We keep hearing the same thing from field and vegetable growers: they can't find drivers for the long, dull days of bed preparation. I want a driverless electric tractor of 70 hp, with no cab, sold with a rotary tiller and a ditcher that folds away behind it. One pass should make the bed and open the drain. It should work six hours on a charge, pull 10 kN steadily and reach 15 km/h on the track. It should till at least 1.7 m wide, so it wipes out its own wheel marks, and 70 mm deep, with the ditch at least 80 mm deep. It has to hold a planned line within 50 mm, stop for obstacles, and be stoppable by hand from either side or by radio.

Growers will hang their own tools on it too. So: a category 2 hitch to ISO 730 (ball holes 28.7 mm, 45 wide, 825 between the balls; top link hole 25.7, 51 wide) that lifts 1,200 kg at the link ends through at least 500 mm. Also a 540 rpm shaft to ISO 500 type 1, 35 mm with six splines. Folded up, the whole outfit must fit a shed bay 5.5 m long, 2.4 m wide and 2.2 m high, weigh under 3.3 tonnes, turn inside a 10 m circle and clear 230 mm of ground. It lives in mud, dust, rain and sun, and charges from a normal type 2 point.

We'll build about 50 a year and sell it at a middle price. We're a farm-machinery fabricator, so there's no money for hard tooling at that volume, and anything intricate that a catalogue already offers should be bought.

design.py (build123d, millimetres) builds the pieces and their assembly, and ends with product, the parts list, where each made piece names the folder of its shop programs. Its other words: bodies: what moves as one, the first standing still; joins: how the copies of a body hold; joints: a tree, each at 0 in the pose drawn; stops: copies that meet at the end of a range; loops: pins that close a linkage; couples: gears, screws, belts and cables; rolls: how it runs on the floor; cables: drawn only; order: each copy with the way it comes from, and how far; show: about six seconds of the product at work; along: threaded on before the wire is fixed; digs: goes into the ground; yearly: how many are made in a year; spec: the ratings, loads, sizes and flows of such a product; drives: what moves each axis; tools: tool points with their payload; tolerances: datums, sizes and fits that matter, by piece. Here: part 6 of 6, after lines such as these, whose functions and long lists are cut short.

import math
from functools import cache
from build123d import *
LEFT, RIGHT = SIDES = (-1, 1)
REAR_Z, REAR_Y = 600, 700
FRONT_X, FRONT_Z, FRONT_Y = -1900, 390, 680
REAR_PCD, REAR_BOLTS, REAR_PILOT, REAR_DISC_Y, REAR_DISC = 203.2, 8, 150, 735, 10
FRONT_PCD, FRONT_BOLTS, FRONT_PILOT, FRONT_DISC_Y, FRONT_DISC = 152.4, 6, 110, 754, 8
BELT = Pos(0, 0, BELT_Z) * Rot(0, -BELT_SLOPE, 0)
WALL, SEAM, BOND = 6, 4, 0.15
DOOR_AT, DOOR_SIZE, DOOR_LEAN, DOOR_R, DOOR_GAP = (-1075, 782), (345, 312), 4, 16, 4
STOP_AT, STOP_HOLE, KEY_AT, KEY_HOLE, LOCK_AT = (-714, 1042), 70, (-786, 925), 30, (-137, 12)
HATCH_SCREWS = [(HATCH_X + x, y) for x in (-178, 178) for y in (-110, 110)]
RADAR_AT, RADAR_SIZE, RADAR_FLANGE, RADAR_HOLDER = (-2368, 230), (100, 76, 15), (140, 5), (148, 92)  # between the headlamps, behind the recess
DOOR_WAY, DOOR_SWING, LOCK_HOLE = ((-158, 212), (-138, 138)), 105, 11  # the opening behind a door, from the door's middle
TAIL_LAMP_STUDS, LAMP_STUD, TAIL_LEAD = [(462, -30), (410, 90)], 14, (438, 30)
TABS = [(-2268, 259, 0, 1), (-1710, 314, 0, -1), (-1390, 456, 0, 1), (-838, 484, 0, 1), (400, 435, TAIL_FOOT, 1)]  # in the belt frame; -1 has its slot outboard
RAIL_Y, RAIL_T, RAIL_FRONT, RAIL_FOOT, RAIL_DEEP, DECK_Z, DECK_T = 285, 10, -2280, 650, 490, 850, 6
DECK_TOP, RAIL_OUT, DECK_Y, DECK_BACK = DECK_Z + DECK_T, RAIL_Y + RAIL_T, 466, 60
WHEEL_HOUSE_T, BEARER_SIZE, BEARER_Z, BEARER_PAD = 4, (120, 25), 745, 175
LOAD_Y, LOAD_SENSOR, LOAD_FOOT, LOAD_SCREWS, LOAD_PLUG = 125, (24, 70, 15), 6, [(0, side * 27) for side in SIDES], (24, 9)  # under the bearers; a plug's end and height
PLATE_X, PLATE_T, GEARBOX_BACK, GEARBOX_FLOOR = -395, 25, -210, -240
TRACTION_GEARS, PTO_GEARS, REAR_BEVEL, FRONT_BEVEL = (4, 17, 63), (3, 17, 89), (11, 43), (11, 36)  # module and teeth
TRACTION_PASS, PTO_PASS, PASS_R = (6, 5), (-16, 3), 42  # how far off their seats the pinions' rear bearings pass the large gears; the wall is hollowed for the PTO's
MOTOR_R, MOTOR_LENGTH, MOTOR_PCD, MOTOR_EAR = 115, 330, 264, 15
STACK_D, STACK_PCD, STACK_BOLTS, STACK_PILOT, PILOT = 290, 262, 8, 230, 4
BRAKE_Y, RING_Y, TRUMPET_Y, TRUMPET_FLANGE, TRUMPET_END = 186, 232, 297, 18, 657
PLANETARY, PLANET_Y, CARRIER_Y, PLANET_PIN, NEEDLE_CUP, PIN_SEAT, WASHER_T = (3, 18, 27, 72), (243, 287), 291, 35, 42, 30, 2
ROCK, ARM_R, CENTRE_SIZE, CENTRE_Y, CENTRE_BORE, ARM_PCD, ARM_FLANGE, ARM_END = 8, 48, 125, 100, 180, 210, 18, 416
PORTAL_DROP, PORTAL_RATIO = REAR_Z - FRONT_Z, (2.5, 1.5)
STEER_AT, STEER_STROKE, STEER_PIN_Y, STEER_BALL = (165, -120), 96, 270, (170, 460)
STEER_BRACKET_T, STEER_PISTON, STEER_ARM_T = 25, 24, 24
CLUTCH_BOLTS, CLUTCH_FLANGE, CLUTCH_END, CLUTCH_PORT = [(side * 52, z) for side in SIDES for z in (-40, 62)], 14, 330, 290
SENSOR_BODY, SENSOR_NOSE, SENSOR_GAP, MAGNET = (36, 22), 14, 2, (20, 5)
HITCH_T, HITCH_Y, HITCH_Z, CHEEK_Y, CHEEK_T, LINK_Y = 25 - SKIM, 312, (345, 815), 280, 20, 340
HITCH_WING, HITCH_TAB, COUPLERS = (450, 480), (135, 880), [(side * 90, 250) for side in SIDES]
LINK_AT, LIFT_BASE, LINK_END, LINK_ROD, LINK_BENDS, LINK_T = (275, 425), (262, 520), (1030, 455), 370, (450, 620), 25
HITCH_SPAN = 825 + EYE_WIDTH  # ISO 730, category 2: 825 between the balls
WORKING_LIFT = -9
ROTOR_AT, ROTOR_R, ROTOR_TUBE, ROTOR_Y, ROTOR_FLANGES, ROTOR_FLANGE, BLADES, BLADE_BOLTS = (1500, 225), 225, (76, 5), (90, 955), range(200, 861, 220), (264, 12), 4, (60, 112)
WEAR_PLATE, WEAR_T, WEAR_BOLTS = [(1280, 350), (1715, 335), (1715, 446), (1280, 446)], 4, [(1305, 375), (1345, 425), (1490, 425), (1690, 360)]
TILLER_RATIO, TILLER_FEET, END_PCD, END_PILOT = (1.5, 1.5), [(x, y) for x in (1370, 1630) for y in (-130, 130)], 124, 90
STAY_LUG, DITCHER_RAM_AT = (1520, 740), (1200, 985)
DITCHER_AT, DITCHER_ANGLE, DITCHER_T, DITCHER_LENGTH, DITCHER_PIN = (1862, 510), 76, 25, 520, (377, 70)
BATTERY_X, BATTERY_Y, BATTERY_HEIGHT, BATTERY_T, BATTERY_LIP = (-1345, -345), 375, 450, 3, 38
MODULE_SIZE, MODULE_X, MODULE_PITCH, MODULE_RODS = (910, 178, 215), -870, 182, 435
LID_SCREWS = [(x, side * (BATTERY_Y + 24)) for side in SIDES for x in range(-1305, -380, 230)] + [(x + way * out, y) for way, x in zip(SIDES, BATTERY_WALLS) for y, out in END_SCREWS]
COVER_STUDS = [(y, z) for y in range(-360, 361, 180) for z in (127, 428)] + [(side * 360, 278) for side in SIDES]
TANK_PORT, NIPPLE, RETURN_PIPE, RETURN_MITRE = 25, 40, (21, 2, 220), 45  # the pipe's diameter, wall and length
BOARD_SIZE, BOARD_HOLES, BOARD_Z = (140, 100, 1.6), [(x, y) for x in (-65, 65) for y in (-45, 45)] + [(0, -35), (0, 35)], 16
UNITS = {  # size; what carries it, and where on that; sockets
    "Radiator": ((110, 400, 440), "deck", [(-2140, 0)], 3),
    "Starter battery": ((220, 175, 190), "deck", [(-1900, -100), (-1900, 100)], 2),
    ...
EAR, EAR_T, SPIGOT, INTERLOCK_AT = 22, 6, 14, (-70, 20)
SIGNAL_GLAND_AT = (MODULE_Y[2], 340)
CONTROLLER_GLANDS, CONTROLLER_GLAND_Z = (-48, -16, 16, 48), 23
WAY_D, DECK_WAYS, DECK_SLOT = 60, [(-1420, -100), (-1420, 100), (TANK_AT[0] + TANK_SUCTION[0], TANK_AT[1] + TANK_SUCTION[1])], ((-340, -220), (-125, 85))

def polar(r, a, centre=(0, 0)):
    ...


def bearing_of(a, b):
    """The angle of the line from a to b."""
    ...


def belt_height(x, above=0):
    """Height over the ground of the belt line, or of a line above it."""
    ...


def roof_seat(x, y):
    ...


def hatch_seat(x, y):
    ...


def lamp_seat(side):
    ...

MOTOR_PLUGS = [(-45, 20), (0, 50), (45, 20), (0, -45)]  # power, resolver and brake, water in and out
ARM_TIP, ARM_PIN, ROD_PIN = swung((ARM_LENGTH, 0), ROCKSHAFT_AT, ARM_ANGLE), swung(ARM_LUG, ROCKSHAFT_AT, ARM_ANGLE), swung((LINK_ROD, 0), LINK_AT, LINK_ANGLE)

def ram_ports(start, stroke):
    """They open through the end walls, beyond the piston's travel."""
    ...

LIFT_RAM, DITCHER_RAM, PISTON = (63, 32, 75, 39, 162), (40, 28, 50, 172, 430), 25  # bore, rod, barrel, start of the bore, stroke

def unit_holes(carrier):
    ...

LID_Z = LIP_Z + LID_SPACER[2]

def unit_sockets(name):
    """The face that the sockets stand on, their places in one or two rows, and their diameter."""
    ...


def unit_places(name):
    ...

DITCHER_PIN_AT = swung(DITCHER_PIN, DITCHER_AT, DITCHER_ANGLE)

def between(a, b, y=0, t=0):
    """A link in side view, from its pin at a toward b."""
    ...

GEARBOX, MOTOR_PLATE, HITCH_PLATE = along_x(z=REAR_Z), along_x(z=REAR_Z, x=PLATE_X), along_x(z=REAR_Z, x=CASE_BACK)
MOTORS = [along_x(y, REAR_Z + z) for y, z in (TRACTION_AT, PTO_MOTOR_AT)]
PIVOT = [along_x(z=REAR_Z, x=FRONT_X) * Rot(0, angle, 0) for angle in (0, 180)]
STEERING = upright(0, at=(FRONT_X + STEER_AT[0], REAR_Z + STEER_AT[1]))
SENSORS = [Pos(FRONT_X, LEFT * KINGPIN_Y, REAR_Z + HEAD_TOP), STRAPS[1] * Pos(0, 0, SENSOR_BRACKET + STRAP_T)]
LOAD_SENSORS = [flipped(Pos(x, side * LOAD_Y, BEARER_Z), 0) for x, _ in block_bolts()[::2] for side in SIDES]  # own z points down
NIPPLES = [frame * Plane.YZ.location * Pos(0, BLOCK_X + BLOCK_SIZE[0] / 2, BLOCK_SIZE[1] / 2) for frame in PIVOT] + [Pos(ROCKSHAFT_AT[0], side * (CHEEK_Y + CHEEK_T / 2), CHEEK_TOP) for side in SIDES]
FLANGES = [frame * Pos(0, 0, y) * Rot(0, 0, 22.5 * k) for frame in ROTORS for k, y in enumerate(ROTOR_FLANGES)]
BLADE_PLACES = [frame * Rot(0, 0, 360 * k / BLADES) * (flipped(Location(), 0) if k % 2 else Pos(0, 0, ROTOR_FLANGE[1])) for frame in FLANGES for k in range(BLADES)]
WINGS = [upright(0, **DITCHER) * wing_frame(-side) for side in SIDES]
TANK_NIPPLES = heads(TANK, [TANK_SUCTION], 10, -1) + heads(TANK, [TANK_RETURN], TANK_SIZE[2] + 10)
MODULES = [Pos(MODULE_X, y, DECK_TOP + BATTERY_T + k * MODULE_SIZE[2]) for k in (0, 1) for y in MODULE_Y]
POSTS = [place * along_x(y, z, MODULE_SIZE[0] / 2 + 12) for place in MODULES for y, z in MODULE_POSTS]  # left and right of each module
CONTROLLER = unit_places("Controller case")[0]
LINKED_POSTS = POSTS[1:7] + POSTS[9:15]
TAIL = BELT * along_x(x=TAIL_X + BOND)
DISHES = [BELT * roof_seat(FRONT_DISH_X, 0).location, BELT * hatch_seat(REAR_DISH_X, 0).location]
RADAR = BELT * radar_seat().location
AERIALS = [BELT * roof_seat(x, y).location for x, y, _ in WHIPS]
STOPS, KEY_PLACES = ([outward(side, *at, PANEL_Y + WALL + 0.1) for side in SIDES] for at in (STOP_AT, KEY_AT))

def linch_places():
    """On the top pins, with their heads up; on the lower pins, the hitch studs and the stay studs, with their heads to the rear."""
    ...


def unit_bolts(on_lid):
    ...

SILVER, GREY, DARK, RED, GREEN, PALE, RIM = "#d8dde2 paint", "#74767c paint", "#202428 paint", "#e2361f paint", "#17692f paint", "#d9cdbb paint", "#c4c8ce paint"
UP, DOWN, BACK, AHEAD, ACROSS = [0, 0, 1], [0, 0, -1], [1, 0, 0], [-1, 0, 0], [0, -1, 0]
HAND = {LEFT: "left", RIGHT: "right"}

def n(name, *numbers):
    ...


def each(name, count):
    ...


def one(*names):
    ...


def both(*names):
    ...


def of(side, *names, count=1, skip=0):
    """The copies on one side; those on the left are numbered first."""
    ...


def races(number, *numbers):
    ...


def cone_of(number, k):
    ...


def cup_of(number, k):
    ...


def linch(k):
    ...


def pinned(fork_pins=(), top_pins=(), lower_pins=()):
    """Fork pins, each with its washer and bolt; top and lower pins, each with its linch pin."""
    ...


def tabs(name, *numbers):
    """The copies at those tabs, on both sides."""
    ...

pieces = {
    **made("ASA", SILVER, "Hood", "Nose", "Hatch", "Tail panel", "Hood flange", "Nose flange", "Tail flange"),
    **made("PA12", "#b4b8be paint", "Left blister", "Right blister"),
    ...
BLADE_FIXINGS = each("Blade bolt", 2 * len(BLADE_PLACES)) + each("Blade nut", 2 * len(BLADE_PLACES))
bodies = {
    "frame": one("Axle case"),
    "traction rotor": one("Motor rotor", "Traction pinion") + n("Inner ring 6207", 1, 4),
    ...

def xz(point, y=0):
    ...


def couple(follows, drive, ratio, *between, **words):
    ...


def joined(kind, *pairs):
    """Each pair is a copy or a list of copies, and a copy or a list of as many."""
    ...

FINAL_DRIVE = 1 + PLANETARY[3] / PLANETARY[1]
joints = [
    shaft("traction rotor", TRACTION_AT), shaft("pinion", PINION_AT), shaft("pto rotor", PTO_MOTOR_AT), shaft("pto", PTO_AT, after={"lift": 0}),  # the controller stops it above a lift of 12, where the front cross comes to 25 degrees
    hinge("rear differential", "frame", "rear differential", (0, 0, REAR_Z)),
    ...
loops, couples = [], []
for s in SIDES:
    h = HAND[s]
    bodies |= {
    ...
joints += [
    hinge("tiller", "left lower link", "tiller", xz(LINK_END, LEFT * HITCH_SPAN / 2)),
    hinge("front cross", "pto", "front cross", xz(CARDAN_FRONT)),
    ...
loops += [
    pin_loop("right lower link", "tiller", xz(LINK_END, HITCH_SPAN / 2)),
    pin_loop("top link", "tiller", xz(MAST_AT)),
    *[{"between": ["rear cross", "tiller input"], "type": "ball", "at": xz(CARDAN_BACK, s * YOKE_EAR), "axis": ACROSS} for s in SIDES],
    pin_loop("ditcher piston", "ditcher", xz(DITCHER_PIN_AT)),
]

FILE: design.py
couples += [
    couple("left sun", "left rear wheel", FINAL_DRIVE, "Sun shaft-1", "Planet-1", planet=True),
    couple("rear differential", "left sun", 1, "Rear differential-1", "Rear side gear-1", unit=True),
    couple("right sun", "rear differential", 1, "Rear side gear-2", "Rear differential-1", unit=True),
    couple("right rear wheel", "right sun", 1 / FINAL_DRIVE, "Planet-4", "Sun shaft-2", planet=True),
    couple("pinion", "rear differential", -REAR_BEVEL[1] / REAR_BEVEL[0], "Rear pinion-1", "Rear differential-1", unit=True),
    couple("traction rotor", "pinion", -TRACTION_GEARS[2] / TRACTION_GEARS[1], "Traction pinion-1", "Traction gear-1"),
    couple("front differential", "pinion", -FRONT_BEVEL[0] / FRONT_BEVEL[1], "Front differential-1", "Front pinion-1", unit=True),
    couple("pto rotor", "pto", -PTO_GEARS[2] / PTO_GEARS[1], "PTO pinion-1", "PTO gear-1"),
    couple("tiller king shaft", "tiller input", -1 / TILLER_RATIO[0], "Tiller king shaft-1", "Tiller input-1", unit=True),  # ISO 500: the PTO turns clockwise, seen from behind
    couple("rotor", "tiller king shaft", 1 / TILLER_RATIO[1], "Tiller output-1", "Tiller king shaft-1", unit=True),
]
for s in SIDES:
    h = HAND[s]
    couples += [
        *[couple(f"{h} planet {k + 1}", f"{h} rear wheel", -PLANETARY[3] / PLANETARY[2], planet, *of(s, "Ring gear"), planet=True) for k, planet in enumerate(of(s, "Planet", count=3))],
        couple(f"{h} front shaft", "front differential", 1, *of(s, "Front side gear"), "Front differential-1", unit=True),
        couple(f"{h} king shaft", f"{h} front shaft", s / PORTAL_RATIO[1], *of(s, "Portal shaft", "Portal input"), unit=True),
        couple(f"{h} front wheel", f"{h} king shaft", s / PORTAL_RATIO[0], *of(s, "Front hub", "Portal shaft"), unit=True),
    ]

joins = [
    *joined("press",
            (each("Inner ring 6207", 7), one("Traction pinion", "PTO pinion", "PTO shaft") * 2 + one("Rear pinion")),
            (each("Inner ring 6208", 4), one("PTO stub") * 2 + both("Rotor stub")), (each("Outer ring 6208", 4), one("PTO housing") * 2 + both("End housing")),
            (both("Inner ring 30207"), one("Front pinion")), (both("Outer ring 30207") + one("Pinion seal"), one("Pinion carrier")),
            (both("Inner ring 32208"), one("Rear pinion")), (both("Outer ring 32208") + one("Housing seal"), one("Pinion housing")),
            (both("Motor seal") + one("Output seal", "Wall seal"), both("Motor") + one("Motor plate", "Gearbox case")), (each("Post cap", len(LINKED_POSTS)), each("Post screw", len(LINKED_POSTS))),
            (both("Inner ring 32010"), one("Front differential")), (both("Outer ring 32010"), both("Axle arm")),
            *[(of(s, "Inner ring 32014", count=3), one("Rear differential") + of(s, "Half shaft") * 2) for s in SIDES],
            *[(of(s, "Outer ring 32014", count=3), of(s, "Bearing carrier") + of(s, "Trumpet") * 2) for s in SIDES],
            (each("Needle bearing", 6), each("Planet", 6)), *[(of(s, "Planet pin", count=3), of(s, "Planet carrier")) for s in SIDES],
            (both("Hub seal", "Pivot bush", "Rock bush"), both("Trumpet", "Pivot block", "Hitch cheek")),
            (each("Shaft seal", 3), one("PTO housing") + both("End housing")), (each("Dowel", 4), one("Axle case")), (both("Plate dowel"), one("Gearbox case")),
            (each("Hatch insert", 4), one("Hood")), (each("Radar insert", 4), one("Radar holder")), (each("Lid stud", len(unit_holes("lid"))), one("Battery lid")), (each("Cover stud", len(COVER_STUDS)), one("Battery back")),
            *[(tabs("Flange insert", k), flanges) for k, flanges in enumerate([both("Nose flange")] * 2 + [both("Hood flange")] * 2 + [one("Tail flange")])]),
    *joined("weld",  # MAG fillet welds
            (each("Drive socket", 4), one("Propeller tube") * 2 + one("Quill tube") * 2), (both("Hitch cheek", "Top lug", "Stay lug") + one("PTO guard"), one("Hitch plate")),
            (both("Hitch stud", "Ram stud", "Stay stud"), both("Hitch cheek") * 2 + both("Stay lug")),
            *[(of(s, "Link eye", count=2), of(s, "Lower link")) for s in SIDES],
            *[(one("Deck") + both("Pivot bearer") + of(s, "Rail foot", "Front outrigger", "Rear outrigger") + of(s, "Hood tab", count=len(TABS))[:1], one(f"{HAND[s].title()} rail")) for s in SIDES],
            *[(of(s, "Hood tab", count=len(TABS))[1:] + of(s, "Panel frame") * 2, of(s, "Nose post", "Front outrigger", "Rear outrigger", "Wheel house", "Front outrigger", "Rear outrigger")) for s in SIDES],
            (both("Flap lug"), one("Rear beam")), (both("Flap ear"), one("Flap")), (both("Wheel house", "Rear outrigger", "Nose post"), one("Deck")), (both("Mudguard"), both("Wheel house")),
            (one("Battery front", "Battery back"), one("Battery tray")), (both("Tank end", "Tank nipple") + one("Filler"), one("Tank shell")), (one("Return pipe"), n("Tank nipple", 2)),
            (both("Tiller side", "Tiller hood") + one("Centre plate") + each("Clevis plate", 4), one("Front beam")), (both("Tiller side", "Tiller hood") + one("Centre plate"), one("Rear beam")),
            (both("Side stiffener", "Wrap guard"), both("Tiller side") * 2), (both("Rotor socket", "Rotor stub"), both("Rotor tube") * 2),
            *[(of(s, "Rotor flange", count=len(ROTOR_FLANGES)), of(s, "Rotor tube")) for s in SIDES],
            (both("Ditcher cheek"), one("Ditcher base")), (both("Ditcher gusset") + one("Ditcher cap"), one("Ditcher beam")), (both("Wing"), one("Ditcher shank"))),
    *joined("glue", (one("Lid gasket", "Cover gasket"), one("Battery lid", "Battery cover"))),
    *joined("glue",  # solvent cement with a fillet inside: both sides are ASA, and grow alike
            (both("Hood flange") + one("Tail panel"), one("Hood")), *[(both("Nose flange"), one(name)) for name in ("Nose", "Lamp recess")], (one("Tail flange"), one("Tail panel"))),
    *joined("glue",  # toughened acrylic
            (one("Left headlamp", "Right headlamp", "Radar holder"), one("Lamp recess")), (one("Left blister", "Right blister"), one("Hood")),
            (both("Door leaf", "Panel leaf"), both("Door") + one("Left panel", "Right panel")), (both("Sensor magnet"), one("Magnet arm") + n("End bolt", 6))),
]


def put(names, way=None, travel=0):
    names = [names] if isinstance(names, str) else names
    return {"put": names, **({"from": [round(v, 5) for v in way], "travel": travel} if way else {})}


def lead(names, *path):
    return {"put": [names] if isinstance(names, str) else names, "path": [list(move) for move in path]}


def group(name, *steps):
    return {"group": name, "steps": list(steps)}


def out(side):
    return [0, side, 0]


def axis_of(place):
    return list(Plane(place).z_dir)


def times(way, factor):
    return [round(v * factor, 5) for v in way]


def from_both(name, travel, count=1, skip=0, way=1):
    return [put(of(s, name, count=count, skip=skip), out(way * s), travel) for s in SIDES]


def linched(k, *leave):
    """A linch pin goes in, and its ring is snapped down; leave is the rest of their way out."""
    place, (pin, clip) = Plane(linch_places()[k - 1]), linch(k)
    return [lead(copy, [round(v, 5) for v in move], *leave) for copy, move in ((pin, place.x_dir * 50), (clip, place.z_dir * 10))]


def pins(way, **which):
    """A pin goes in, and gets its linch pin, or its washer and bolt from the other side."""
    pin, *keepers = pinned(**which)
    if "fork_pins" in which:
        return [put(pin, way, 100), put(keepers[0], times(way, -1), 8), put(keepers[1], times(way, -1), 24)]
    return [put(pin, way, 110), *linched(int(keepers[0].split("-")[-1]))]


def final_drive(s):
    o, i, h = out(s), out(-s), HAND[s]
    first = 3 * (s > 0)
    return [
        *[group(f"{h} planet {k}", put(n("Planet", first + k)), put(n("Needle bearing", first + k), o, 50)) for k in (1, 2, 3)],
        group(f"{h} carrier", put(of(s, "Planet carrier")), put(of(s, "End washer"), i, 40), put(of(s, "Brass thrust washer", count=3), i, 10), put(of(s, "Steel thrust washer", count=3), i, 10),
              *[put(f"@{h} planet {k}", i, 20) for k in (1, 2, 3)], put(of(s, "Planet pin", count=3), i, 95), put(of(s, "Pin circlip", count=3), o, 55)),
        group(f"{h} final drive", put(of(s, "Trumpet")), put(cup_of(32014, first + 2), i, 110), put(cup_of(32014, first + 3), o, 50), put(of(s, "Half shaft"), o, 350), put(of(s, "Shaft shim"), i, 110),
              put(cone_of(32014, first + 2), i, 110), put(cone_of(32014, first + 3), o, 130), put(of(s, "Hub seal"), o, 100),
              put(f"@{h} carrier", i, 90), put(of(s, "End bolt"), i, 115)),
        group(f"{h} bearing carrier", put(of(s, "Bearing carrier")), put(of(s, "Rear shim"), i, 35), put(cup_of(32014, first + 1), i, 35)),
        put(f"@{h} bearing carrier", o, 70), put(of(s, "Brake housing", "Brake disc"), o, 20), put(of(s, "Sun shaft"), o, 210), put(of(s, "Ring gear"), o, 70),
        put(f"@{h} final drive", o, 70), put(of(s, "Trumpet bolt", count=STACK_BOLTS), o, 175), put(of(s, "Rear hub"), o, 110), put(of(s, "End washer", skip=2), o, 15), put(of(s, "End bolt", skip=2), o, 40),
    ]


def front_half(s):
    o, i, h = out(s), out(-s), HAND[s]
    return [group(f"{h} axle arm", put(of(s, "Axle arm")), put(of(s, "Front shim"), i, 30), put(of(s, "Outer ring 32010"), i, 30)),
            put(of(s, "Inner ring 32010"), o, 45), put(f"@{h} axle arm", o, 45), put(of(s, "Arm bolt", count=4), o, 45), put(of(s, "Front shaft"), o, 400)]


def portal_end(s):
    """It gets its track rod on the bench; the axial joint spins on its ball, and is screwed into the cylinder's rod."""
    h, bolts = HAND[s], of(s, "Portal bolt", count=6)
    return [group(f"{h} portal end", put(of(s, "Portal head", "Portal input", "Portal shaft", "Front hub") + one(f"{h.title()} knuckle")),
                  put(of(s, "Tie rod", "Axial joint", "Ball stud"), UP, 45), put(of(s, "Ball nut"), DOWN, 25)),
            put(f"@{h} portal end", out(s), 55), lead(bolts[:4], (0, -40 * s, 0), (0, 0, 150)), lead(bolts[4:], (0, -40 * s, 0), (0, 0, -150))]


def hitch_half(s):
    o, h = out(s), HAND[s]
    return [
        put(of(s, "Rock bush"), o, 80), put(of(s, "Arm spacer"), o, 45), put(of(s, "Lift arm"), o, 30), put(of(s, "End washer", skip=4), o, 10), put(of(s, "End bolt", skip=4), o, 40),
        group(f"{h} link", put(of(s, "Lower link")), *[put(of(s, "Link eye", "Link ball", count=2)[k::2], o, 50) for k in (0, 1)]), lead(f"@{h} link", (0, 66 * s, 0), (150, 0, 0)),
        *linched(6 + (s > 0)), put(of(s, "Stabiliser"), o, 40), put(of(s, "Stabiliser bolt"), o, 45), *linched(8 + (s > 0)),
    ]


def rotor_half(s):
    o, h, count = out(s), HAND[s], len(ROTOR_FLANGES) * BLADES
    blades, bolts, nuts = of(s, "Blade", count=count), of(s, "Blade bolt", count=2 * count), of(s, "Blade nut", count=2 * count)
    return [
        group(f"{h} rotor", put(of(s, "Rotor tube")), *[put(flange, o, 740) for flange in of(s, "Rotor flange", count=len(ROTOR_FLANGES))], put(of(s, "Rotor socket"), out(-s), 45), put(of(s, "Rotor stub"), o, 35),
              *[step for k, place in enumerate(BLADE_PLACES[count * (s > 0):][:count]) for step in (
                  put(blades[k], Plane(place).x_dir, 250), lead(bolts[2 * k:2 * k + 2], times(axis_of(place), 37), times(Plane(place).y_dir, 250)),
                  lead(nuts[2 * k:2 * k + 2], times(axis_of(place), -18), times(Plane(place).x_dir, 250)))]),
        lead(f"@{h} rotor", (0, 46 * s, 0), (0, 0, -330)),
        group(f"{h} end", put(of(s, "End housing")), put(races(6208, 3 + (s > 0)), out(-s), 35), put(of(s, "Shaft seal", skip=1), out(-s), 15)),
        put(f"@{h} end", o, 35), put(of(s, "Housing bolt", count=4), o, 30),
    ]


def unit_steps(on_lid, late=False):
    """The late ones stand behind the battery, and wait for its cover."""
    steps, first = [], 1
    for name, (_, on, places, _) in UNITS.items():
        if (on == "lid") == on_lid:
            way, count = out(on) if on in SIDES else UP, 4 * len(places)
            if (on == "deck" and places[0][0] > BATTERY_X[1]) == late:
                steps += [put(each(name, len(places)), *((DOWN, 400) if on == LEFT else (way, 30))), put(n("Unit nut" if on_lid else "Unit bolt", *range(first, first + count)), way, 20)]
            first += count
    return steps


def shell_bolts(k, leave):
    """Washers and bolts go in under a pair of tabs; leave gives the way out on each side."""
    return [lead(copy, times(BELT_UP, -20), leave(s)) for name in ("Hood washer", "Hood bolt") for s, copy in zip(SIDES, tabs(name, k))]


BELT_UP, BELT_BACK, UNIT_BOLTS = axis_of(BELT), axis_of(TAIL), len(unit_bolts(False))
order = [
    put(one("Axle case")),
    group("rear bevel set", put(one("Rear pinion", "Rear differential") + both("Rear side gear")), put(one("Rear pinion shim"), AHEAD, 350), put(cone_of(32208, 2), AHEAD, 350),
          put(cone_of(32014, 1), out(LEFT), 35), put(cone_of(32014, 4), out(RIGHT), 35)), put("@rear bevel set", BACK, 680),
    *final_drive(LEFT), *final_drive(RIGHT),
    put(n("Dowel", 1, 2), AHEAD, 25), put(one("Gearbox case"), AHEAD, 260),
    group("pinion housing", put(one("Pinion housing")), put(one("Housing seal"), AHEAD, 50), put(cup_of(32208, 1), AHEAD, 40), put(cup_of(32208, 2), BACK, 35)),
    put("@pinion housing", AHEAD, 340), put(each("Pinion bolt", 6), AHEAD, 160),
    put(each("Case bolt", 6), AHEAD, 190), put(cone_of(32208, 1), AHEAD, 255), put(one("Wall seal"), AHEAD, 165),
    # The PTO shaft is backed through the open axle case for its front bearing; the bevel pinion's front bearings are drawn on by its thread
    group("pto output", put(one("PTO shaft")), put(races(6207, 3), BACK, 95)), put("@pto output", AHEAD, 290),
    put(one("Traction gear"), AHEAD, 230), put(one("Pinion sleeve"), AHEAD, 165), put(one("PTO gear"), AHEAD, 140), *[put(races(6207, k), AHEAD, 95) for k in (6, 7)],
    # The motors' pinions get both bearings under the bench press, and pass the large gears a little off their seats
    group("traction input", put(one("Traction pinion")), put(races(6207, 1), BACK, 25), put(races(6207, 4), AHEAD, 95)), lead("@traction input", (-18, 0, 0), (0, *TRACTION_PASS), (-200, 0, 0)),
    group("pto input", put(one("PTO pinion")), put(races(6207, 2), BACK, 25), put(races(6207, 5), AHEAD, 95)), lead("@pto input", (-18, 0, 0), (0, *PTO_PASS), (-200, 0, 0)), put(one("Seal ring"), AHEAD, 80),
    put(both("Plate dowel"), AHEAD, 25), put(one("Motor plate"), AHEAD, 95), put(each("Plate screw", 12), AHEAD, 50), put(one("Output seal"), AHEAD, 80), put(one("Lock nut"), AHEAD, 70),
    put(both("Oil plug") + one("Breather"), AHEAD, 15),

    *[step for k in (1, 2) for step in (group(f"motor {k}", put(n("Motor", k) + n("Motor rotor", k)), put(n("Motor seal", k), BACK, 15)), put(f"@motor {k}", AHEAD, 70))], put(each("Motor bolt", 8), AHEAD, 40),
    group("quill", put(one("Quill tube")), put(n("Drive socket", 3), AHEAD, 20), put(n("Drive socket", 4), BACK, 20)), put("@quill", BACK, 415),
    group("hitch frame", put(one("Hitch plate")), put(both("Hitch cheek", "Top lug") + one("PTO guard"), BACK, 160), *from_both("Hitch stud", 25), *from_both("Ram stud", 25),
          put(both("Stay lug"), BACK, 20), *from_both("Stay stud", 20)),
    put(n("Dowel", 3, 4), BACK, 25), put("@hitch frame", BACK, 130), put(each("Hitch bolt", 8), BACK, 55), put(n("Oil plug", 3, 4) + n("Breather", 2), BACK, 15), put(both("Coupler"), BACK, 50),
    group("pto bearing", put(one("PTO housing")), put(races(6208, 2), BACK, 35), put(one("PTO stub"), BACK, 155), put(races(6208, 1), AHEAD, 85), put(one("Stub circlip"), AHEAD, 65), put(n("Shaft seal", 1), BACK, 100)),
    put("@pto bearing", BACK, 345), put(each("PTO bolt", 4), BACK, 280),
    put(one("Rockshaft"), out(LEFT), 660), *hitch_half(LEFT), *hitch_half(RIGHT), put(n("Grease nipple", 3, 4), UP, 10), put(n("Sensor magnet", 2), out(RIGHT), 10),
    group("lift sensor", put(one("Sensor bracket")), put(one("Lift sensor"), out(RIGHT), 20), put(one("Sensor nut"), out(LEFT), 15)), put("@lift sensor", out(RIGHT), 80), put(n("Strap screw", 3, 4), out(RIGHT), 15),
    *[step for s in SIDES for step in (
        {"put": of(s, "Lift barrel", "Lift piston"), "turn": {"at": xz(LIFT_BASE), "axis": out(RIGHT), "angle": 35}, "from": out(s), "travel": 50}, *pins(out(-s), fork_pins=[1 + (s > 0)]),
        put(of(s, "Lift rod"), xz(polar(1, 55)), 150), *pins(out(-s), fork_pins=[3 + (s > 0)]), *pins(out(-s), fork_pins=[5 + (s > 0)]),
        put(of(s, "Stud washer"), out(s), 10), put(of(s, "Stud bolt"), out(s), 30))],
    group("frame", put(one("Left rail")), put(both("Pivot bearer"), UP, 120), put(one("Right rail"), out(RIGHT), 20), put(both("Rail foot"), BACK, 20), put(one("Deck"), UP, 20),
          *[step for name in ("Front outrigger", "Rear outrigger", "Panel frame", "Wheel house") for step in from_both(name, 260 if "outrigger" in name else 20)], put(both("Mudguard", "Nose post"), UP, 30), put(each("Hood tab", 2 * len(TABS)), UP, 20),
          put(each("Battery rod", 8), UP, 30), put(each("Battery nut", 16)[8:], DOWN, 20)),
    put("@frame", UP, 720), put(each("Foot bolt", 8), AHEAD, 50), put(both("Deck screw"), UP, 50), lead(both("Deck nut"), (0, 0, -15), (-200, 0, 0)), put(each("Deck grommet", len(DECK_WAYS)), UP, 15),
    put(each("Load sensor", 4), DOWN, 20), put(each("Load screw", 8), DOWN, 20),
    group("propeller shaft", put(one("Propeller tube")), put(n("Drive socket", 1), AHEAD, 20), put(n("Drive socket", 2), BACK, 20)), put("@propeller shaft", AHEAD, 1950),
    group("front axle", put(one("Centre case")), put(one("Front pinion"), BACK, 80), put(one("Front differential") + both("Front side gear"), out(LEFT), 200),
          group("pinion carrier", put(one("Pinion carrier")), put(cup_of(30207, 1), AHEAD, 25), put(cup_of(30207, 2), BACK, 50)),
          put(one("Front pinion shim"), BACK, 160), put(cone_of(30207, 1), BACK, 160), put("@pinion carrier", BACK, 160), put(cone_of(30207, 2), BACK, 100), put(n("Lock nut", 2), BACK, 80), put(one("Pinion seal"), BACK, 70), put(one("Trunnion"), AHEAD, 20),
          put(n("Oil plug", 5), DOWN, 15), put(n("Oil plug", 6), AHEAD, 85), put(n("Breather", 3), UP, 15),
          put(n("Trunnion bolt", 1, 2, 3, 4), BACK, 40), put(n("Trunnion bolt", 5, 6, 7, 8), AHEAD, 40), *front_half(LEFT), *front_half(RIGHT),
          put(one("Steering barrel", "Steering rod"), DOWN, 100), *[lead(of(s, "Steering bracket"), (0, 175 * s, 0), (0, 0, -150)) for s in SIDES], *from_both("Bracket bolt", 70, 4),
          *portal_end(LEFT), *portal_end(RIGHT), put(one("Steering sensor"), UP, 20),
          group("magnet arm", put(one("Magnet arm")), put(one("Sensor magnet"), DOWN, 10)), put("@magnet arm", UP, 190), put(both("Strap screw"), UP, 15),
          *[step for k, way in ((1, BACK), (2, AHEAD)) for step in (put(n("Pivot bush", k), way, 105), put(n("Pivot block", k), way, 100), put(n("Grease nipple", k), axis_of(NIPPLES[k - 1]), 10))],
          put(one("Clutch housing", "Clutch shaft"), BACK, 60), put(each("Clutch bolt", 4), BACK, 40)),
    lead("@front axle", (-56, 0, 0), (0, 0, -400)), put(each("Block bolt", 4), UP, 150), put(one("Socket screw"), out(RIGHT), 15),
    group("return", put(n("Tank nipple", 2)), put(one("Return pipe"), DOWN, 10)),
    group("tank", put(one("Tank shell")), put(n("Tank end", 1), BACK, 20), put(n("Tank end", 2), AHEAD, 20), put(one("Filler"), UP, 45), put("@return", UP, 280), put(one("Tank nipple"), DOWN, 10)),
    *unit_steps(False),
    group("battery back", put(one("Battery back")), put(each("Cover stud", len(COVER_STUDS)), AHEAD, 20)),
    group("battery case", put(one("Battery tray")), put(one("Battery front"), UP, 460), put("@battery back", UP, 460)),
    # The rod seals are wetted with silicone grease, and pass the rods' threads on a thimble
    put("@battery case", UP, 460), put(each("Rod seal", 8), UP, 460), put(each("Battery module", 4), UP, 460), put(each("Upper module", 4), UP, 240), put(each("Battery nut", 8), UP, 25),
    put(each("Busbar", 5) + one("Pack fuse"), BACK, 80), put(each("Post screw", len(LINKED_POSTS)), BACK, 80), put(each("Post cap", len(LINKED_POSTS)), BACK, 80),
    group("battery cover", put(one("Battery cover")), put(one("Cover gasket"), AHEAD, 10), put(each("Power gland", 4) + one("Signal gland", "Pack vent"), BACK, 15), put(each("Power gland nut", 4) + one("Signal gland nut", "Pack vent nut"), AHEAD, 15)),
    put("@battery cover", BACK, 50), put(each("Cover nut", len(COVER_STUDS)), BACK, 12),
    group("lid", put(one("Battery lid")), put(each("Lid stud", len(unit_holes("lid"))), DOWN, 20), put(one("Lid gasket"), DOWN, 10)), put(each("Lid spacer", len(LID_SCREWS)), UP, 10),
    put("@lid", UP, 20), put(each("Lid screw", len(LID_SCREWS)), UP, 20),
    *[lead(copy, (0, 0, -12), (0, math.copysign(200, y), 0) if abs(y) > BATTERY_Y else (math.copysign(200, x - MODULE_X), 0, 0)) for copy, (x, y) in zip(each("Lid nut", len(LID_SCREWS)), LID_SCREWS)], *unit_steps(True),
    put("@tank", UP, 45), put(n("Unit bolt", *range(UNIT_BOLTS + 1, UNIT_BOLTS + 5)), UP, 20), *unit_steps(False, late=True),
    put(one("Controller board"), UP, 50), put(each("Board screw", len(BOARD_HOLES)), UP, 50), put(one("Controller lid"), UP, 10), put(each("Controller screw", 4), UP, 15),
    *from_both("Well panel", 20), *[put(of(s, "Sheet screw", count=6)[2:], out(s), 15) for s in SIDES],
    group("hood", put(both("Hood flange")), put(tabs("Flange insert", 2, 3), times(BELT_UP, -1), 15), put(one("Hood"), BELT_UP, 140), *[put(one(f"{HAND[s].title()} blister"), out(s), 20) for s in SIDES],
          *[put(copy, axis_of(BELT * roof_seat(*at).location), 10) for copy, at in zip(each("Hatch insert", 4), HATCH_SCREWS)],
          put(one("Tail panel"), BELT_BACK, 20), put(one("Left tail lamp", "Right tail lamp"), BELT_BACK, 20), put(each("Lamp nut", 4), times(BELT_BACK, -1), 15),
          put(one("Tail flange"), times(BELT_UP, -1), 70), put(tabs("Flange insert", 4), times(BELT_UP, -1), 15)),
    put("@hood", UP, 450), *[step for k in (2, 3) for step in shell_bolts(k, lambda s: (0, 250 * s, 0))], *shell_bolts(4, lambda s: times(BELT_BACK, 200)),
    group("radar", put(one("Radar holder")), put(each("Radar insert", 4), BELT_BACK, 10), put(one("Radar"), BELT_BACK, 20), put(each("Radar screw", 4), BELT_BACK, 25)),
    # The nose slides off forward on its own four bolts, for the radiator and the 24 V batteries
    group("nose", put(both("Nose flange")), put(tabs("Flange insert", 0, 1), times(BELT_UP, -1), 15), put(one("Lamp recess"), BELT_UP, 20),
          *[put(one(f"{HAND[s].title()} headlamp"), out(s), 30) for s in SIDES], put("@radar", BELT_BACK, 760), put(one("Nose"), AHEAD, 750),
          *[put(copy, axis_of(place), 30) for copy, place in zip(one("Long whip") + each("Short whip", 3) + one("Dish"), AERIALS + DISHES)],
          *[put(copy, times(axis_of(place), -1), 20) for copy, place in zip(each("Aerial nut", 5), AERIALS + DISHES)]),
    put("@nose", times(BELT_BACK, -1), 800), *shell_bolts(0, lambda s: times(BELT_BACK, -300)), *shell_bolts(1, lambda s: (0, 250 * s, 0)),
    group("hatch", put(one("Hatch")), put(n("Dish", 2), axis_of(DISHES[1]), 30), put(n("Aerial nut", 6), times(axis_of(DISHES[1]), -1), 25)), put("@hatch", UP, 60),
    *[put(copy, axis_of(BELT * hatch_seat(*at).location), 20) for copy, at in zip(each("Hatch screw", 4), HATCH_SCREWS)],
    put(one("Fascia"), times(BELT_BACK, -1), 220), *[put(of(s, "Sheet screw", count=6)[:2], out(s), 15) for s in SIDES],
    *[step for s in SIDES for step in (
        group(f"{HAND[s]} panel", put(one(f"{HAND[s].title()} panel")), put(of(s, "Stop shroud", "Stop button", "Key switch"), out(s), 80), put(of(s, "Stop nut", "Key nut"), out(-s), 70),
              lead(of(s, "Panel leaf", "Door leaf"), xz(polar(-40, DOOR_LEAN)), (0, 30 * s, 0)), lead(of(s, "Door"), xz(polar(-3, DOOR_LEAN)), (0, 30 * s, 0)), put(of(s, "Door lock"), out(s), 20)),
        put(f"@{HAND[s]} panel", out(s), 150), put(of(s, "Panel washer", count=4), out(s), 5), put(of(s, "Panel screw", count=4), out(s), 20), lead(of(s, "Lock cam"), (0, -20 * s, 0), (0, 0, -150), (0, -35 * s, 0), (0, 0, -200)),
        put(of(s, "Rear wheel", "Rear tyre"), out(s), 200), put(of(s, "Rear wheel bolt", count=REAR_BOLTS), out(s), 35), put(of(s, "Hub cap"), out(s), 20), put(of(s, "Cap screw", count=4), out(s), 15),
        put(of(s, "Front wheel", "Front tyre"), out(s), 240), put(of(s, "Front wheel bolt", count=FRONT_BOLTS), out(s), 35))],
    put(both("Cardan cross") + one("Cardan yoke", "Slip clutch", "Cardan tube", "Cardan bar"), BACK, 185), put(n("Yoke screw", 1), DOWN, 70),
    group("flap", put(one("Flap")), put(both("Flap ear"), BACK, 20)),
    group("ditcher foot", put(one("Ditcher base")), put(both("Ditcher cheek"), BACK, 100)),
    group("ditcher beam", put(one("Ditcher beam")), *from_both("Ditcher gusset", 20), put(one("Ditcher cap"), UP, 20)),
    group("ditcher body", put(one("Ditcher shank")), *from_both("Wing", 20), *[step for s, frame in zip(SIDES, WINGS) for step in (
        put(of(s, "Wing extension"), times(axis_of(frame), -s), 10), put(of(s, "Wing bolt", count=2), times(axis_of(frame), -s), 28), put(of(s, "Wing nut", count=2), times(axis_of(frame), s), 15))]),
    group("tiller", put(one("Front beam", "Rear beam")), put(each("Clevis plate", 4), AHEAD, 60), put(one("Centre plate"), UP, 20), put(both("Tiller hood"), UP, 40),
          *from_both("Tiller side", 20), *from_both("Side stiffener", 20), *from_both("Wrap guard", 20), put(both("Flap lug"), BACK, 20),
          put(one("Tiller gearbox", "Tiller input", "Tiller king shaft", "Tiller output"), UP, 360), put(each("Gearbox bolt", 4), UP, 35), *rotor_half(LEFT), *rotor_half(RIGHT),
          *[lead(of(s, "Wear plate"), (0, -10 * s, 0), (0, 0, -35), (560, 0, 0)) for s in SIDES], *from_both("Wear bolt", 30, len(WEAR_BOLTS)),
          *[lead(of(s, "Wear nut", count=len(WEAR_BOLTS)), (0, -15 * s, 0), (0, 0, -60), (600, 0, 0)) for s in SIDES],
          put(one("Input guard"), AHEAD, 90), put(each("Guard bolt", 4), AHEAD, 165), put("@flap", BACK, 100), *from_both("Shoulder screw", 42),
          *from_both("Mast stay", 20), *from_both("Stay bolt", 40), put(both("Mast leg"), AHEAD, 200), *from_both("Mast bolt", 28, 2, way=-1), *from_both("Mast bolt", 28, 2, 4),
          put("@ditcher foot", UP, 30), put(each("Ditcher bolt", 4), UP, 28), put("@ditcher beam", UP, 160), *pins(out(RIGHT), fork_pins=[7]),
          put("@ditcher body", xz(polar(1, DITCHER_ANGLE - 90)), 130), put(both("Shank bolt"), out(LEFT), 70), put(both("Shank nut"), out(RIGHT), 25),
          put(one("Ditcher barrel", "Ditcher piston"), xz(polar(1, 110)), 120), *pins(out(RIGHT), top_pins=[3]),
          *from_both("Clamp bar", 20), put(both("Clamp bolt"), out(LEFT), 75), put(both("Clamp nut"), out(RIGHT), 20), *pins(out(RIGHT), fork_pins=[8])),
    put("@tiller", BACK, 260), *[step for s in SIDES for step in pins(out(-s), lower_pins=[1 + (s > 0)])], lead(n("Yoke screw", 2), (0, 0, 135), (-300, 0, 0)),
    lead(one("Top link"), (0, 0, 230), (400, 0, 0)), lead(one("Top pin"), (0, 110, 0), (400, 0, 0)), *linched(1, (0, -60, 0), (400, 0, 0)), *pins(out(RIGHT), top_pins=[2]),
]

TRACTION_RATIO = FINAL_DRIVE * REAR_BEVEL[1] / REAR_BEVEL[0] * TRACTION_GEARS[2] / TRACTION_GEARS[1]
PTO_RATIO = PTO_GEARS[2] / PTO_GEARS[1]
MOTOR_RATED, MOTOR_PEAK, MOTOR_RPM, OIL_MPA, RELIEF_MPA = 130, 300, 6000, 16, 18


def motor_drive(joint, number, ratio, efficiency, rpm=MOTOR_RPM):
    return {"joint": joint, "by": n("Motor", number) + n("Motor rotor", number), "rated": round(MOTOR_RATED * ratio * efficiency), "peak": round(MOTOR_PEAK * ratio * efficiency), "speed": round(6 * rpm / ratio), "brake": True}


def oil_drive(joint, by, area, lever, speed):
    return {"joint": joint, "by": by, "rated": round(0.9 * OIL_MPA * area * lever), "peak": round(0.9 * RELIEF_MPA * area * lever), "speed": speed, "brake": True}


ORANGE, SHEATH, EARTH, HOSE = "#e8701a rubber", "black rubber", "#7fa62a rubber", "#2a2624 rubber"
LOFT, BEHIND, AFORE, CHANNEL, BAY = 1450, -275, -1420, 402, 496  # lanes: over the battery, behind it, ahead of it, beside it, and outside the deck


def end(at, way):
    return Plane(Vector(at), z_dir=Vector(way)).location


def socket(name, k, copy=0):
    face, sockets, _ = unit_sockets(name)
    return unit_places(name)[copy] * face.location * Pos(*sockets[k], SPIGOT)


def interlock():
    face, _, _ = unit_sockets("Service disconnect")
    return unit_places("Service disconnect")[0] * face.location * Pos(*INTERLOCK_AT, SPIGOT)


def terminal(side, k):
    """On the controller's board, behind a gland."""
    return CONTROLLER * end((CONTROLLER_GLANDS[k], side * BOARD_SIZE[1] / 2, CONTROLLER_GLAND_Z), out(side))


def monitor(module, side):
    """The two plugs of a module's cell monitor."""
    return MODULES[module] * end((MODULE_SIZE[0] / 2, side * 20, 90), BACK)


def motor_plug(motor, k):
    return MOTORS[motor] * end((*MOTOR_PLUGS[k], PLATE_X - MOTOR_LENGTH - 80), DOWN)


def ram_port(place, ram, k):
    return place * end((ram_ports(*ram[3:])[k], ram[2] / 2 + 16, 0), (0, 1, 0))


def to(x=None, y=None, z=None, on=None):
    """The next corner of a run: what isn't given stays as it was, and so does the body that carries it."""
    return x, y, z, on


def cable(d, finish, start, *moves, on="frame", bend=4):
    """From one end to the other, leaving each straight; the corners are rounded to bend diameters, or as far as there is room."""
    *moves, stop = moves
    straight = Pos(0, 0, min(4 * d + 2, 75))
    corners, carriers, stub = [start.position, (start * straight).position], [on, on], (stop * straight).position
    for *where, body in [*moves, (*stub, None), (*stop.position, None)]:
        point = Vector(*[old if new is None else new for old, new in zip(corners[-1], where)])
        while len(corners) > 1 and (corners[-1] - corners[-2]).normalized().cross(point - corners[-1]).length < 0.01:
            del corners[-1], carriers[-1]
        on = body or on
        corners.append(point)
        carriers.append(on)
    legs = [b - a for a, b in zip(corners, corners[1:])]
    wanted = [0, *[bend * d * math.tan(math.radians(a.get_angle(b)) / 2) for a, b in zip(legs, legs[1:])], 0]
    shares = [min(1, (leg.length - 1) / (a + b + 1)) for leg, a, b in zip(legs, wanted, wanted[1:])]
    through = [(carriers[0], corners[0], legs[0])]
    for k in range(1, len(legs)):
        through += [(carriers[k], corners[k] + leg.normalized() * way * wanted[k] * min(shares[k - 1:k + 1]), leg) for way, leg in ((-1, legs[k - 1]), (1, legs[k]))]
    through.append((on, corners[-1], legs[-1]))
    return {"d": d, "finish": finish, "through": [[body, [round(v, 1) for v in point], [round(v, 3) for v in leg.normalized()]] for body, point, leg in through]}


def riser(side, x, z=LOFT):
    """From the channel beside the battery, between the hood's flange and the lid, up over the battery."""
    return [to(x, side * CHANNEL), to(z=belt_height(x, 30)), to(y=side * 432, z=LID_Z - 25), to(z=LID_Z + 40), to(y=side * 340, z=z)]


def into_slot(x, y, z):
    """From over the deck down through its slot, and out to the left over the gearbox."""
    return [to(x, y, z), to(z=DECK_Z - 36), to(y=-240)]


def hv(k):
    return socket("High-voltage box", k)


def fused(k):
    return socket("Fuse box", k)


def valve(k):
    return socket("Valve block", k)


def relay(k):
    return socket("Safety relay", k)


def sensor_lead(k):
    return SENSORS[k] * end((SENSOR_BODY[0] / 2 + 12, 0, SENSOR_BODY[1] / 2), BACK)


def load_plug(k, way):
    """Ahead of a load sensor, or behind it."""
    return LOAD_SENSORS[k] * end((way * LOAD_PLUG[0], 0, LOAD_PLUG[1]), (way, 0, 0))


def coupler(side, way):
    """Its tail toward the tractor, or its plug."""
    return HITCH_PLATE * end((*COUPLERS[side > 0], HITCH_T + 76 if way > 0 else -20), (0, 0, way))


def ditcher_hose(side):
    """Tied to the top link and to the cylinder. A loop behind the coupler and a bow over the mast give it slack for the whole lift and the ditcher's swing."""
    port = ram_port(between(DITCHER_RAM_AT, DITCHER_PIN_AT), DITCHER_RAM, side > 0).position
    points = [("frame", coupler(side, 1).position, 0), ("frame", (400, side * COUPLERS[1][0], 815), -40), ("top link", (840, side * 30, 918), 55), ("ditcher barrel", (1290, side * 8, 1105), -25),
              *[("ditcher barrel", (1750, 0, 1040), -8)] * (side > 0), ("ditcher barrel", port, bearing_of(DITCHER_RAM_AT, DITCHER_PIN_AT) - 90)]  # body, place and slope
    return {"d": 12, "finish": HOSE, "through": [[body, [round(v, 1) for v in at], [round(v, 3) for v in xz(polar(1, slope))]] for body, at, slope in points]}


# Lugs, plugs, hose clips and the ties that hold the runs every 300 aren't drawn
# 410 V (467 V charged), 280 A (530 A peak), in 95 mm2: the lower modules -> service disconnect -> the upper ones, whose poles lie the other way round, with the pack fuse (400 A) -> high-voltage box
#   (fuses, precharge, two contactors) -> traction inverter and PTO inverter (125 A, 250 A peak), pump unit (25 A), converter (4 A); the charger feeds back 16 A.
#   Each inverter has three phases, and a lead for resolver and brake, to its motor.
# 24 V (27 V charging), 60 A: converter and two batteries -> fuse box -> key switches, controller (5 A with what it feeds), safety relay (12 A), receiver, lamps (3 A), fan and coolant pump (12 A); supply and bus to
#   charger and pump unit. The controller switches the lamps' relays, and feeds computer and battery manager; the computer feeds the radar and the load sensors (0.3 A in all), and stops the tractor for what they report, and at a side tilt of 15 degrees.
# CAN bus, which carries the controller's orders: high-voltage box - fuse box - PTO inverter - traction inverter, in a shielded pair of its own that ends in the plugs of the safe 24 V.
# Safe 24 V, through both channels of the safety relay: -> the contactors' coils; -> both inverters, with their gate drives and the motors' brakes (2 A each); -> the common of all the valves' coils
#   (1.35 A each), whose low sides the controller switches.
# Interlock, 20 mA: battery manager -> the service disconnect's leading contact and back. When it opens, the manager has the contactors dropped before the plug's blades part.
# 5 V, 0.5 A: controller -> steering sensor and lift sensor. The ditcher has two positions, the ends of its cylinder, and no sensor.
# Stop: either button or the radio stop opens the safety relay, and the safe 24 V is gone whatever the controller does: the contactors drop, the motors' spring brakes close,
#   the release valve lets the oil out of the wheels' spring brakes, the front drive engages, and the hitch's holding valve shuts.
cables = [
    *[cable(5, SHEATH, monitor(k, RIGHT), monitor(k + 1, LEFT)) for k in (0, 1, 2, 4, 5, 6)], cable(5, SHEATH, monitor(0, LEFT), monitor(4, LEFT)),
    cable(6, EARTH, end((BATTERY_X[1] - 6, 200, 900), BACK), end((-245, 200, 900), AHEAD)), cable(6, EARTH, end((-60, 425, 920), out(RIGHT)), end((0, 451, DECK_TOP), UP)),  # battery case, high-voltage box, frame
    cable(20, ORANGE, POSTS[7], to(x=-262), to(y=hv(5).position.Y, z=1175), to(x=hv(5).position.X), hv(5), bend=3), cable(20, ORANGE, POSTS[15], to(x=-260), to(hv(4).position.X, hv(4).position.Y), hv(4), bend=3),
    cable(20, ORANGE, POSTS[0], to(x=-262), to(y=-415, z=935), to(x=-600), to(-880, -410, 1005), socket("Service disconnect", 1), bend=3),
    cable(20, ORANGE, POSTS[8], to(x=-262), to(y=-425, z=1160), to(x=-520), to(-880, -425, 1050), to(-1060, -434.5), socket("Service disconnect", 0), bend=3),
    cable(6, SHEATH, interlock(), *riser(LEFT, interlock().position.X), to(y=-250, z=LOFT + 60), to(y=socket("Battery manager", 2).position.Y), socket("Battery manager", 2)),
    cable(10, SHEATH, end((MODULE_X + MODULE_SIZE[0] / 2, SIGNAL_GLAND_AT[0], DECK_TOP + SIGNAL_GLAND_AT[1]), BACK), to(x=BEHIND), to(y=200, z=1420), to(x=-900), socket("Battery manager", 1)),
    *[cable(24, ORANGE, hv(7 - k), to(z=1170 + 26 * k), to(x=BEHIND, y=CHANNEL - 8 + 26 * k), to(x=-860, z=980 - 26 * k), to(x + 30, BAY, 900), socket("Inverter", 2, k)) for k, (x, _) in enumerate(UNITS["Inverter"][2])],
    # what goes to the PTO motor crosses over the propeller shaft, tied under the deck
    *[step for k, (x, _) in enumerate(UNITS["Inverter"][2]) for step in (
        cable(26, ORANGE, socket("Inverter", 1, k), to(x=x + 85, y=BAY, z=690), to(z=550), *([to(y=200), to(x=-1040, z=800), to(y=-180), to(z=544)] if k else [to(y=290)]), motor_plug(k, 0)),
        cable(7, SHEATH, socket("Inverter", 4, k), to(x=x - 65, y=BAY - 20), to(z=575), to(y=255), *[to(x=-1075, z=830), to(y=-135), to(x=-960, z=574)] * k, motor_plug(k, 1)),
        cable(7, SHEATH, socket("Inverter", 5, k), to(x=x - 50, y=BAY - 10), to(z=900), to(y=CHANNEL, z=1010), *riser(RIGHT, x - 50), to(-1120, -60), relay(5 + k)))],
    cable(6, SHEATH, hv(3), to(-130, 215, 1300), to(-280, 120, LOFT + 45), to(x=-380, y=10), fused(12)),
    cable(6, SHEATH, socket("Inverter", 5, 1), to(x=-1035, y=BAY - 10), to(z=885), *riser(RIGHT, -1035, LOFT + 25), to(-600, 40), fused(12)),
    cable(6, SHEATH, socket("Inverter", 5, 1), to(x=-1030, y=BAY - 30, z=825), to(x=-1225), socket("Inverter", 5, 0)),
    cable(14, ORANGE, hv(1), to(z=1170), to(x=BEHIND - 20, y=0), to(y=-CHANNEL + 10, z=1110), to(x=-500), to(x=-870, z=965), to(-900, -515, 930), to(z=785), socket("Charger", 1)),
    cable(7, SHEATH, socket("Charger", 0), to(x=-880, y=-495), to(z=900), to(y=-CHANNEL, z=1100), *riser(LEFT, -880), fused(0)),
    cable(12, ORANGE, hv(0), to(z=1145), *into_slot(-290, 10, 1145), to(-340, -400), socket("Pump unit", 3)),
    cable(7, SHEATH, fused(11), to(z=1420), *into_slot(-295, -85, 1420), to(-360, -375, 790), socket("Pump unit", 2)),
    cable(10, ORANGE, hv(2), to(z=1340), to(-280, 150, LOFT + 30), to(x=-1300), to(-1460, -100), to(-1570, -190, 1200), to(z=1120), socket("Converter", 0)),
    cable(8, SHEATH, hv(3), to(z=1320), to(-280, 240, LOFT + 15), to(-700, -220), relay(2)), cable(8, SHEATH, fused(6), to(z=LOFT), to(-700, -250), relay(1)),
    cable(10, SHEATH, socket("Starter battery", 1, 0), socket("Starter battery", 0, 1)),
    *[step for k in (0, 1) for step in (
        cable(9, RED if k else SHEATH, socket("Converter", 1 + k), to(z=1040), to(x=-1740, z=1110), socket("Starter battery", k, k)),
        cable(9, RED if k else SHEATH, socket("Starter battery", k, k), to(z=1250), to(-1500, -60 + 12 * k, LOFT), to(x=-600), fused(1 + k)))],
    cable(7, SHEATH, socket("Radiator", 1), to(z=1370), to(-1500, -20, LOFT), to(x=-600), fused(3)),
    cable(7, SHEATH, terminal(LEFT, 0), to(y=-125), to(z=1425), to(x=-560), fused(10)), cable(7, SHEATH, terminal(RIGHT, 1), to(y=125), to(z=1425), to(x=-560), fused(13)),
    cable(7, SHEATH, terminal(LEFT, 1), to(y=-140), to(z=1440), relay(3)),
    cable(7, SHEATH, terminal(LEFT, 2), to(y=-125), to(z=1420), to(x=BEHIND + 20), to(-140, -95, 1200), valve(0)),
    cable(7, SHEATH, terminal(RIGHT, 2), to(y=140), to(z=1415), socket("Battery manager", 0)),
    cable(7, SHEATH, terminal(RIGHT, 0), to(y=115), to(z=1425), to(x=AFORE), to(-1570, 100, 1200), socket("Computer", 0)),
    cable(7, SHEATH, socket("Computer", 1), to(z=1200), to(AFORE, 130, 1435), socket("Receiver", 6)), cable(7, SHEATH, fused(5), to(z=1435), to(x=-1150), socket("Receiver", 0)),
    cable(6, SHEATH, RADAR * Pos(0, 0, RADAR_FLANGE[1] + SPIGOT), to(-2250, 170, 1345), to(x=-1950), to(-1600, 180, 1130), socket("Computer", 2)),
    # the load sensors are chained, and share the radar's bus
    cable(5, SHEATH, load_plug(3, 1), to(x=-1635), to(z=815), to(-1435, 100), to(z=1000), socket("Computer", 2)), cable(5, SHEATH, load_plug(1, -1), load_plug(0, -1)),
    *[cable(5, SHEATH, load_plug(2 + k, -1), to(x=-1797), to(z=800), to(x=-2003), to(z=BEARER_Z - LOAD_PLUG[1]), load_plug(k, 1)) for k in (0, 1)],
    *[cable(5, SHEATH, place * end((0, 0, -22), DOWN), to(x=-1480, z=LOFT + 10), socket("Receiver", k)) for k, place in zip((2, 4, 5, 1), [*AERIALS[1:], DISHES[0]])],
    cable(5, SHEATH, DISHES[1] * end((0, 0, -22), DOWN), to(x=-1100, z=LOFT + 45), socket("Receiver", 3)),
    cable(5, SHEATH, AERIALS[0] * end((0, 0, -22), DOWN), to(-1300, -190, LOFT + 20), relay(4)),
    cable(6, SHEATH, sensor_lead(0), to(x=-1795, y=-440), to(-1795, -340, 620), to(y=-200), to(-1560, -100, 700, "frame"), to(x=AFORE, z=760), to(z=1400),
          to(x=-1330, y=-125), to(x=-1180, z=LOFT + 30), to(x=-802), to(z=1335), terminal(LEFT, 3), on="front axle"),
    cable(6, SHEATH, sensor_lead(1), to(x=100), to(z=1250), to(BEHIND, 140, 1425), to(x=-802), to(z=1335), terminal(RIGHT, 3)),
    *[step for s in SIDES for step in (
        cable(6, SHEATH, STOPS[s > 0] * end((0, 0, -70), DOWN), *riser(s, STOP_AT[0], LOFT + 15), relay(7 * (s > 0))),
        cable(6, SHEATH, KEY_PLACES[s > 0] * end((0, 0, -48), DOWN), *riser(s, KEY_AT[0]), fused(8 + 7 * (s > 0))),
        cable(6, SHEATH, BELT * lamp_seat(s).location * end((0, 0, BOND), DOWN), to(-1950, s * 240, 1340), to(-1500, s * 230, LOFT + 20), to(x=-700), fused(4 + 3 * (s > 0))),
        cable(6, SHEATH, TAIL * end((s * TAIL_LEAD[0], TAIL_LEAD[1], WALL), DOWN), to(200, s * 380, 1400), to(-250, s * 250, LOFT), fused(9 + 5 * (s > 0))))],
    # coolant: radiator -> both inverters -> traction motor -> PTO motor -> radiator
    cable(18, HOSE, socket("Radiator", 2), to(z=1385), to(x=-1950, y=60), to(AFORE, 100, 1180), to(z=610), to(-1255, 240), to(y=BAY - 3), socket("Inverter", 3, 0)),
    cable(18, HOSE, socket("Inverter", 0, 0), to(y=450, z=620), to(x=-1000), socket("Inverter", 3, 1)),
    cable(18, HOSE, socket("Inverter", 0, 1), to(z=610), to(y=240), to(-960, 173, 716), motor_plug(0, 2)),
    cable(18, HOSE, motor_plug(0, 3), to(x=-900), to(-960, 0, 690), to(y=-90), to(z=544), motor_plug(1, 2)),
    cable(18, HOSE, socket("Radiator", 0), to(z=1385), to(x=-1950, y=-60), to(AFORE, -88, 1180), to(z=720), to(-1150, -135), to(z=479), motor_plug(1, 3)),
    # oil, 16 MPa: tank -> pump unit -> valve block -> steering, lift, brakes, front clutch and ditcher, and back to the tank; the lift rams act one way, and the load lowers them.
    # The ditcher's port relief lets it fold up when its point meets 8.6 kN.
    cable(27, HOSE, TANK_NIPPLES[0] * Pos(0, 0, NIPPLE), to(z=732), socket("Pump unit", 1)),
    cable(17, HOSE, valve(1), to(z=1060), *into_slot(-275, -40, 1060), to(-280, -400, 740), socket("Pump unit", 0)),
    cable(24, HOSE, valve(2), to(z=1310), to(TANK_NIPPLES[1].position.X, TANK_NIPPLES[1].position.Y), TANK_NIPPLES[1] * Pos(0, 0, NIPPLE)),
    *[cable(10, HOSE, valve(3 + k), to(z=1030), to(-245 - 22 * k, 50), to(z=DECK_Z - 30), to(y=235), to(z=370), to(x=-440), to(-620, 250, 520 - 14 * k), to(x=-1300), *rest) for k, rest in enumerate((
        *[(to(-1450, 200, 470), to(-1560, s * 110, 480, "front axle"), STEERING * end((52, 0, -s * (STEER_STROKE + STEER_PISTON / 2 + 2)), BACK)) for s in SIDES],
        (to(-1500, 150, 730), to(FRONT_X + CLUTCH_PORT, 0), PIVOT[0] * end((0, 72, CLUTCH_PORT), (0, 1, 0)))))],
    *[step for s in SIDES for step in (
        cable(10, HOSE, end((0, s * (BRAKE_Y + RING_Y) / 2, REAR_Z + STACK_D / 2 + 16), UP), to(x=95), to(z=1030), to(x=70, y=s * 70), valve(6 + 5 * (s > 0))),
        cable(12, HOSE, ram_port(between(LIFT_BASE, ARM_PIN, s * LINK_Y) * Rot(180, 0, 0), LIFT_RAM, 0), to(385, s * 230, 680), to(330, s * 180, 900, "frame"), to(250, s * 120, 1050), to(x=0, y=s * 55), valve(7 + 3 * (s > 0)), on=f"{HAND[s]} lift barrel"),
        cable(12, HOSE, valve(8 + (s > 0)), to(z=1035), to(x=100, y=s * 30), to(y=s * COUPLERS[1][0], z=REAR_Z + COUPLERS[1][1]), coupler(s, -1)),
        ditcher_hose(s))],
]

product = {
    "name": "Driverless electric tractor with rotary tiller and ditcher",
    "yearly": 50,
    "pieces": pieces, "bodies": bodies, "joins": joins, "joints": joints, "loops": loops, "couples": couples, "cables": cables, "order": order,
    "stops": [{"joint": "axle pivot", "at": s * ROCK, "between": of(s, "Axle arm") + one(f"{HAND[s].title()} rail")} for s in SIDES]
    + [{"joint": "flap", "at": 0, "between": one("Flap ear", "Rear beam")}]
    + [{"joint": f"{HAND[s]} door", "at": at, "between": of(s, "Door", stop)} for s in SIDES for at, stop in ((0, "Panel frame"), (DOOR_SWING, "Panel leaf"))],
    "rolls": {"along": AHEAD, "wheels": [[f"{HAND[s]} {end} wheel", *of(s, f"{end.title()} tyre")] for end in ("rear", "front") for s in SIDES], "driven_by": "left rear wheel"},
    "digs": each("Blade", len(BLADE_PLACES)) + BLADE_FIXINGS + each("Rotor flange", len(FLANGES)) + one("Ditcher shank", "Tiller gearbox", "Flap") + both("Flap ear", "Wing", "Wing extension", "Tiller side"),
    "drives": [
        motor_drive("left rear wheel", 1, TRACTION_RATIO, 0.9), motor_drive("pto", 2, PTO_RATIO, 0.97, 4000),
        oil_drive("steering", one("Steering barrel", "Steering rod"), math.pi / 4 * (55**2 - 32**2), 1, 45),
        oil_drive("lift", one("Lift barrel", "Lift piston"), 2 * math.pi / 4 * LIFT_RAM[0] ** 2, 0.105, 28),
        oil_drive("ditcher", one("Ditcher barrel", "Ditcher piston"), math.pi / 4 * (DITCHER_RAM[0] ** 2 - DITCHER_RAM[1] ** 2), 0.2, 25),
    ],
    # 1200 is what the hitch lifts at its ball ends. With a fifth of its own weight left on the steered axle, the tractor carries 750 there, or 470 at 610 behind them; more needs front weights.
    "tools": [{"on": "Link eye-2", "at": xz(LINK_END, LEFT * HITCH_SPAN / 2), "payload_kg": 1200}],  # both link ends share it
    "show": [
        {"move": {"lift": WORKING_LIFT, "ditcher": -DITCHER_ANGLE, "pto": -360}, "seconds": 1.5},
        {"move": {"lift": WORKING_LIFT, "left rear wheel": 120, "pto": -1800}, "seconds": 2.5, "steady": True},
        {"move": {"lift": 40, "ditcher": 0}, "seconds": 1.5},
        {"move": {"lift": 40, "steering": 90, "axle pivot": 0, "left rear wheel": 150}, "light": True, "seconds": 1.5},
    ],
    "tolerances": {"together": [["Gearbox case", "Motor plate"], ["Axle case", "Gearbox case"]]},
    "spec": {"grams": 2950000, "volts": 410, "run_hours": 6},
}
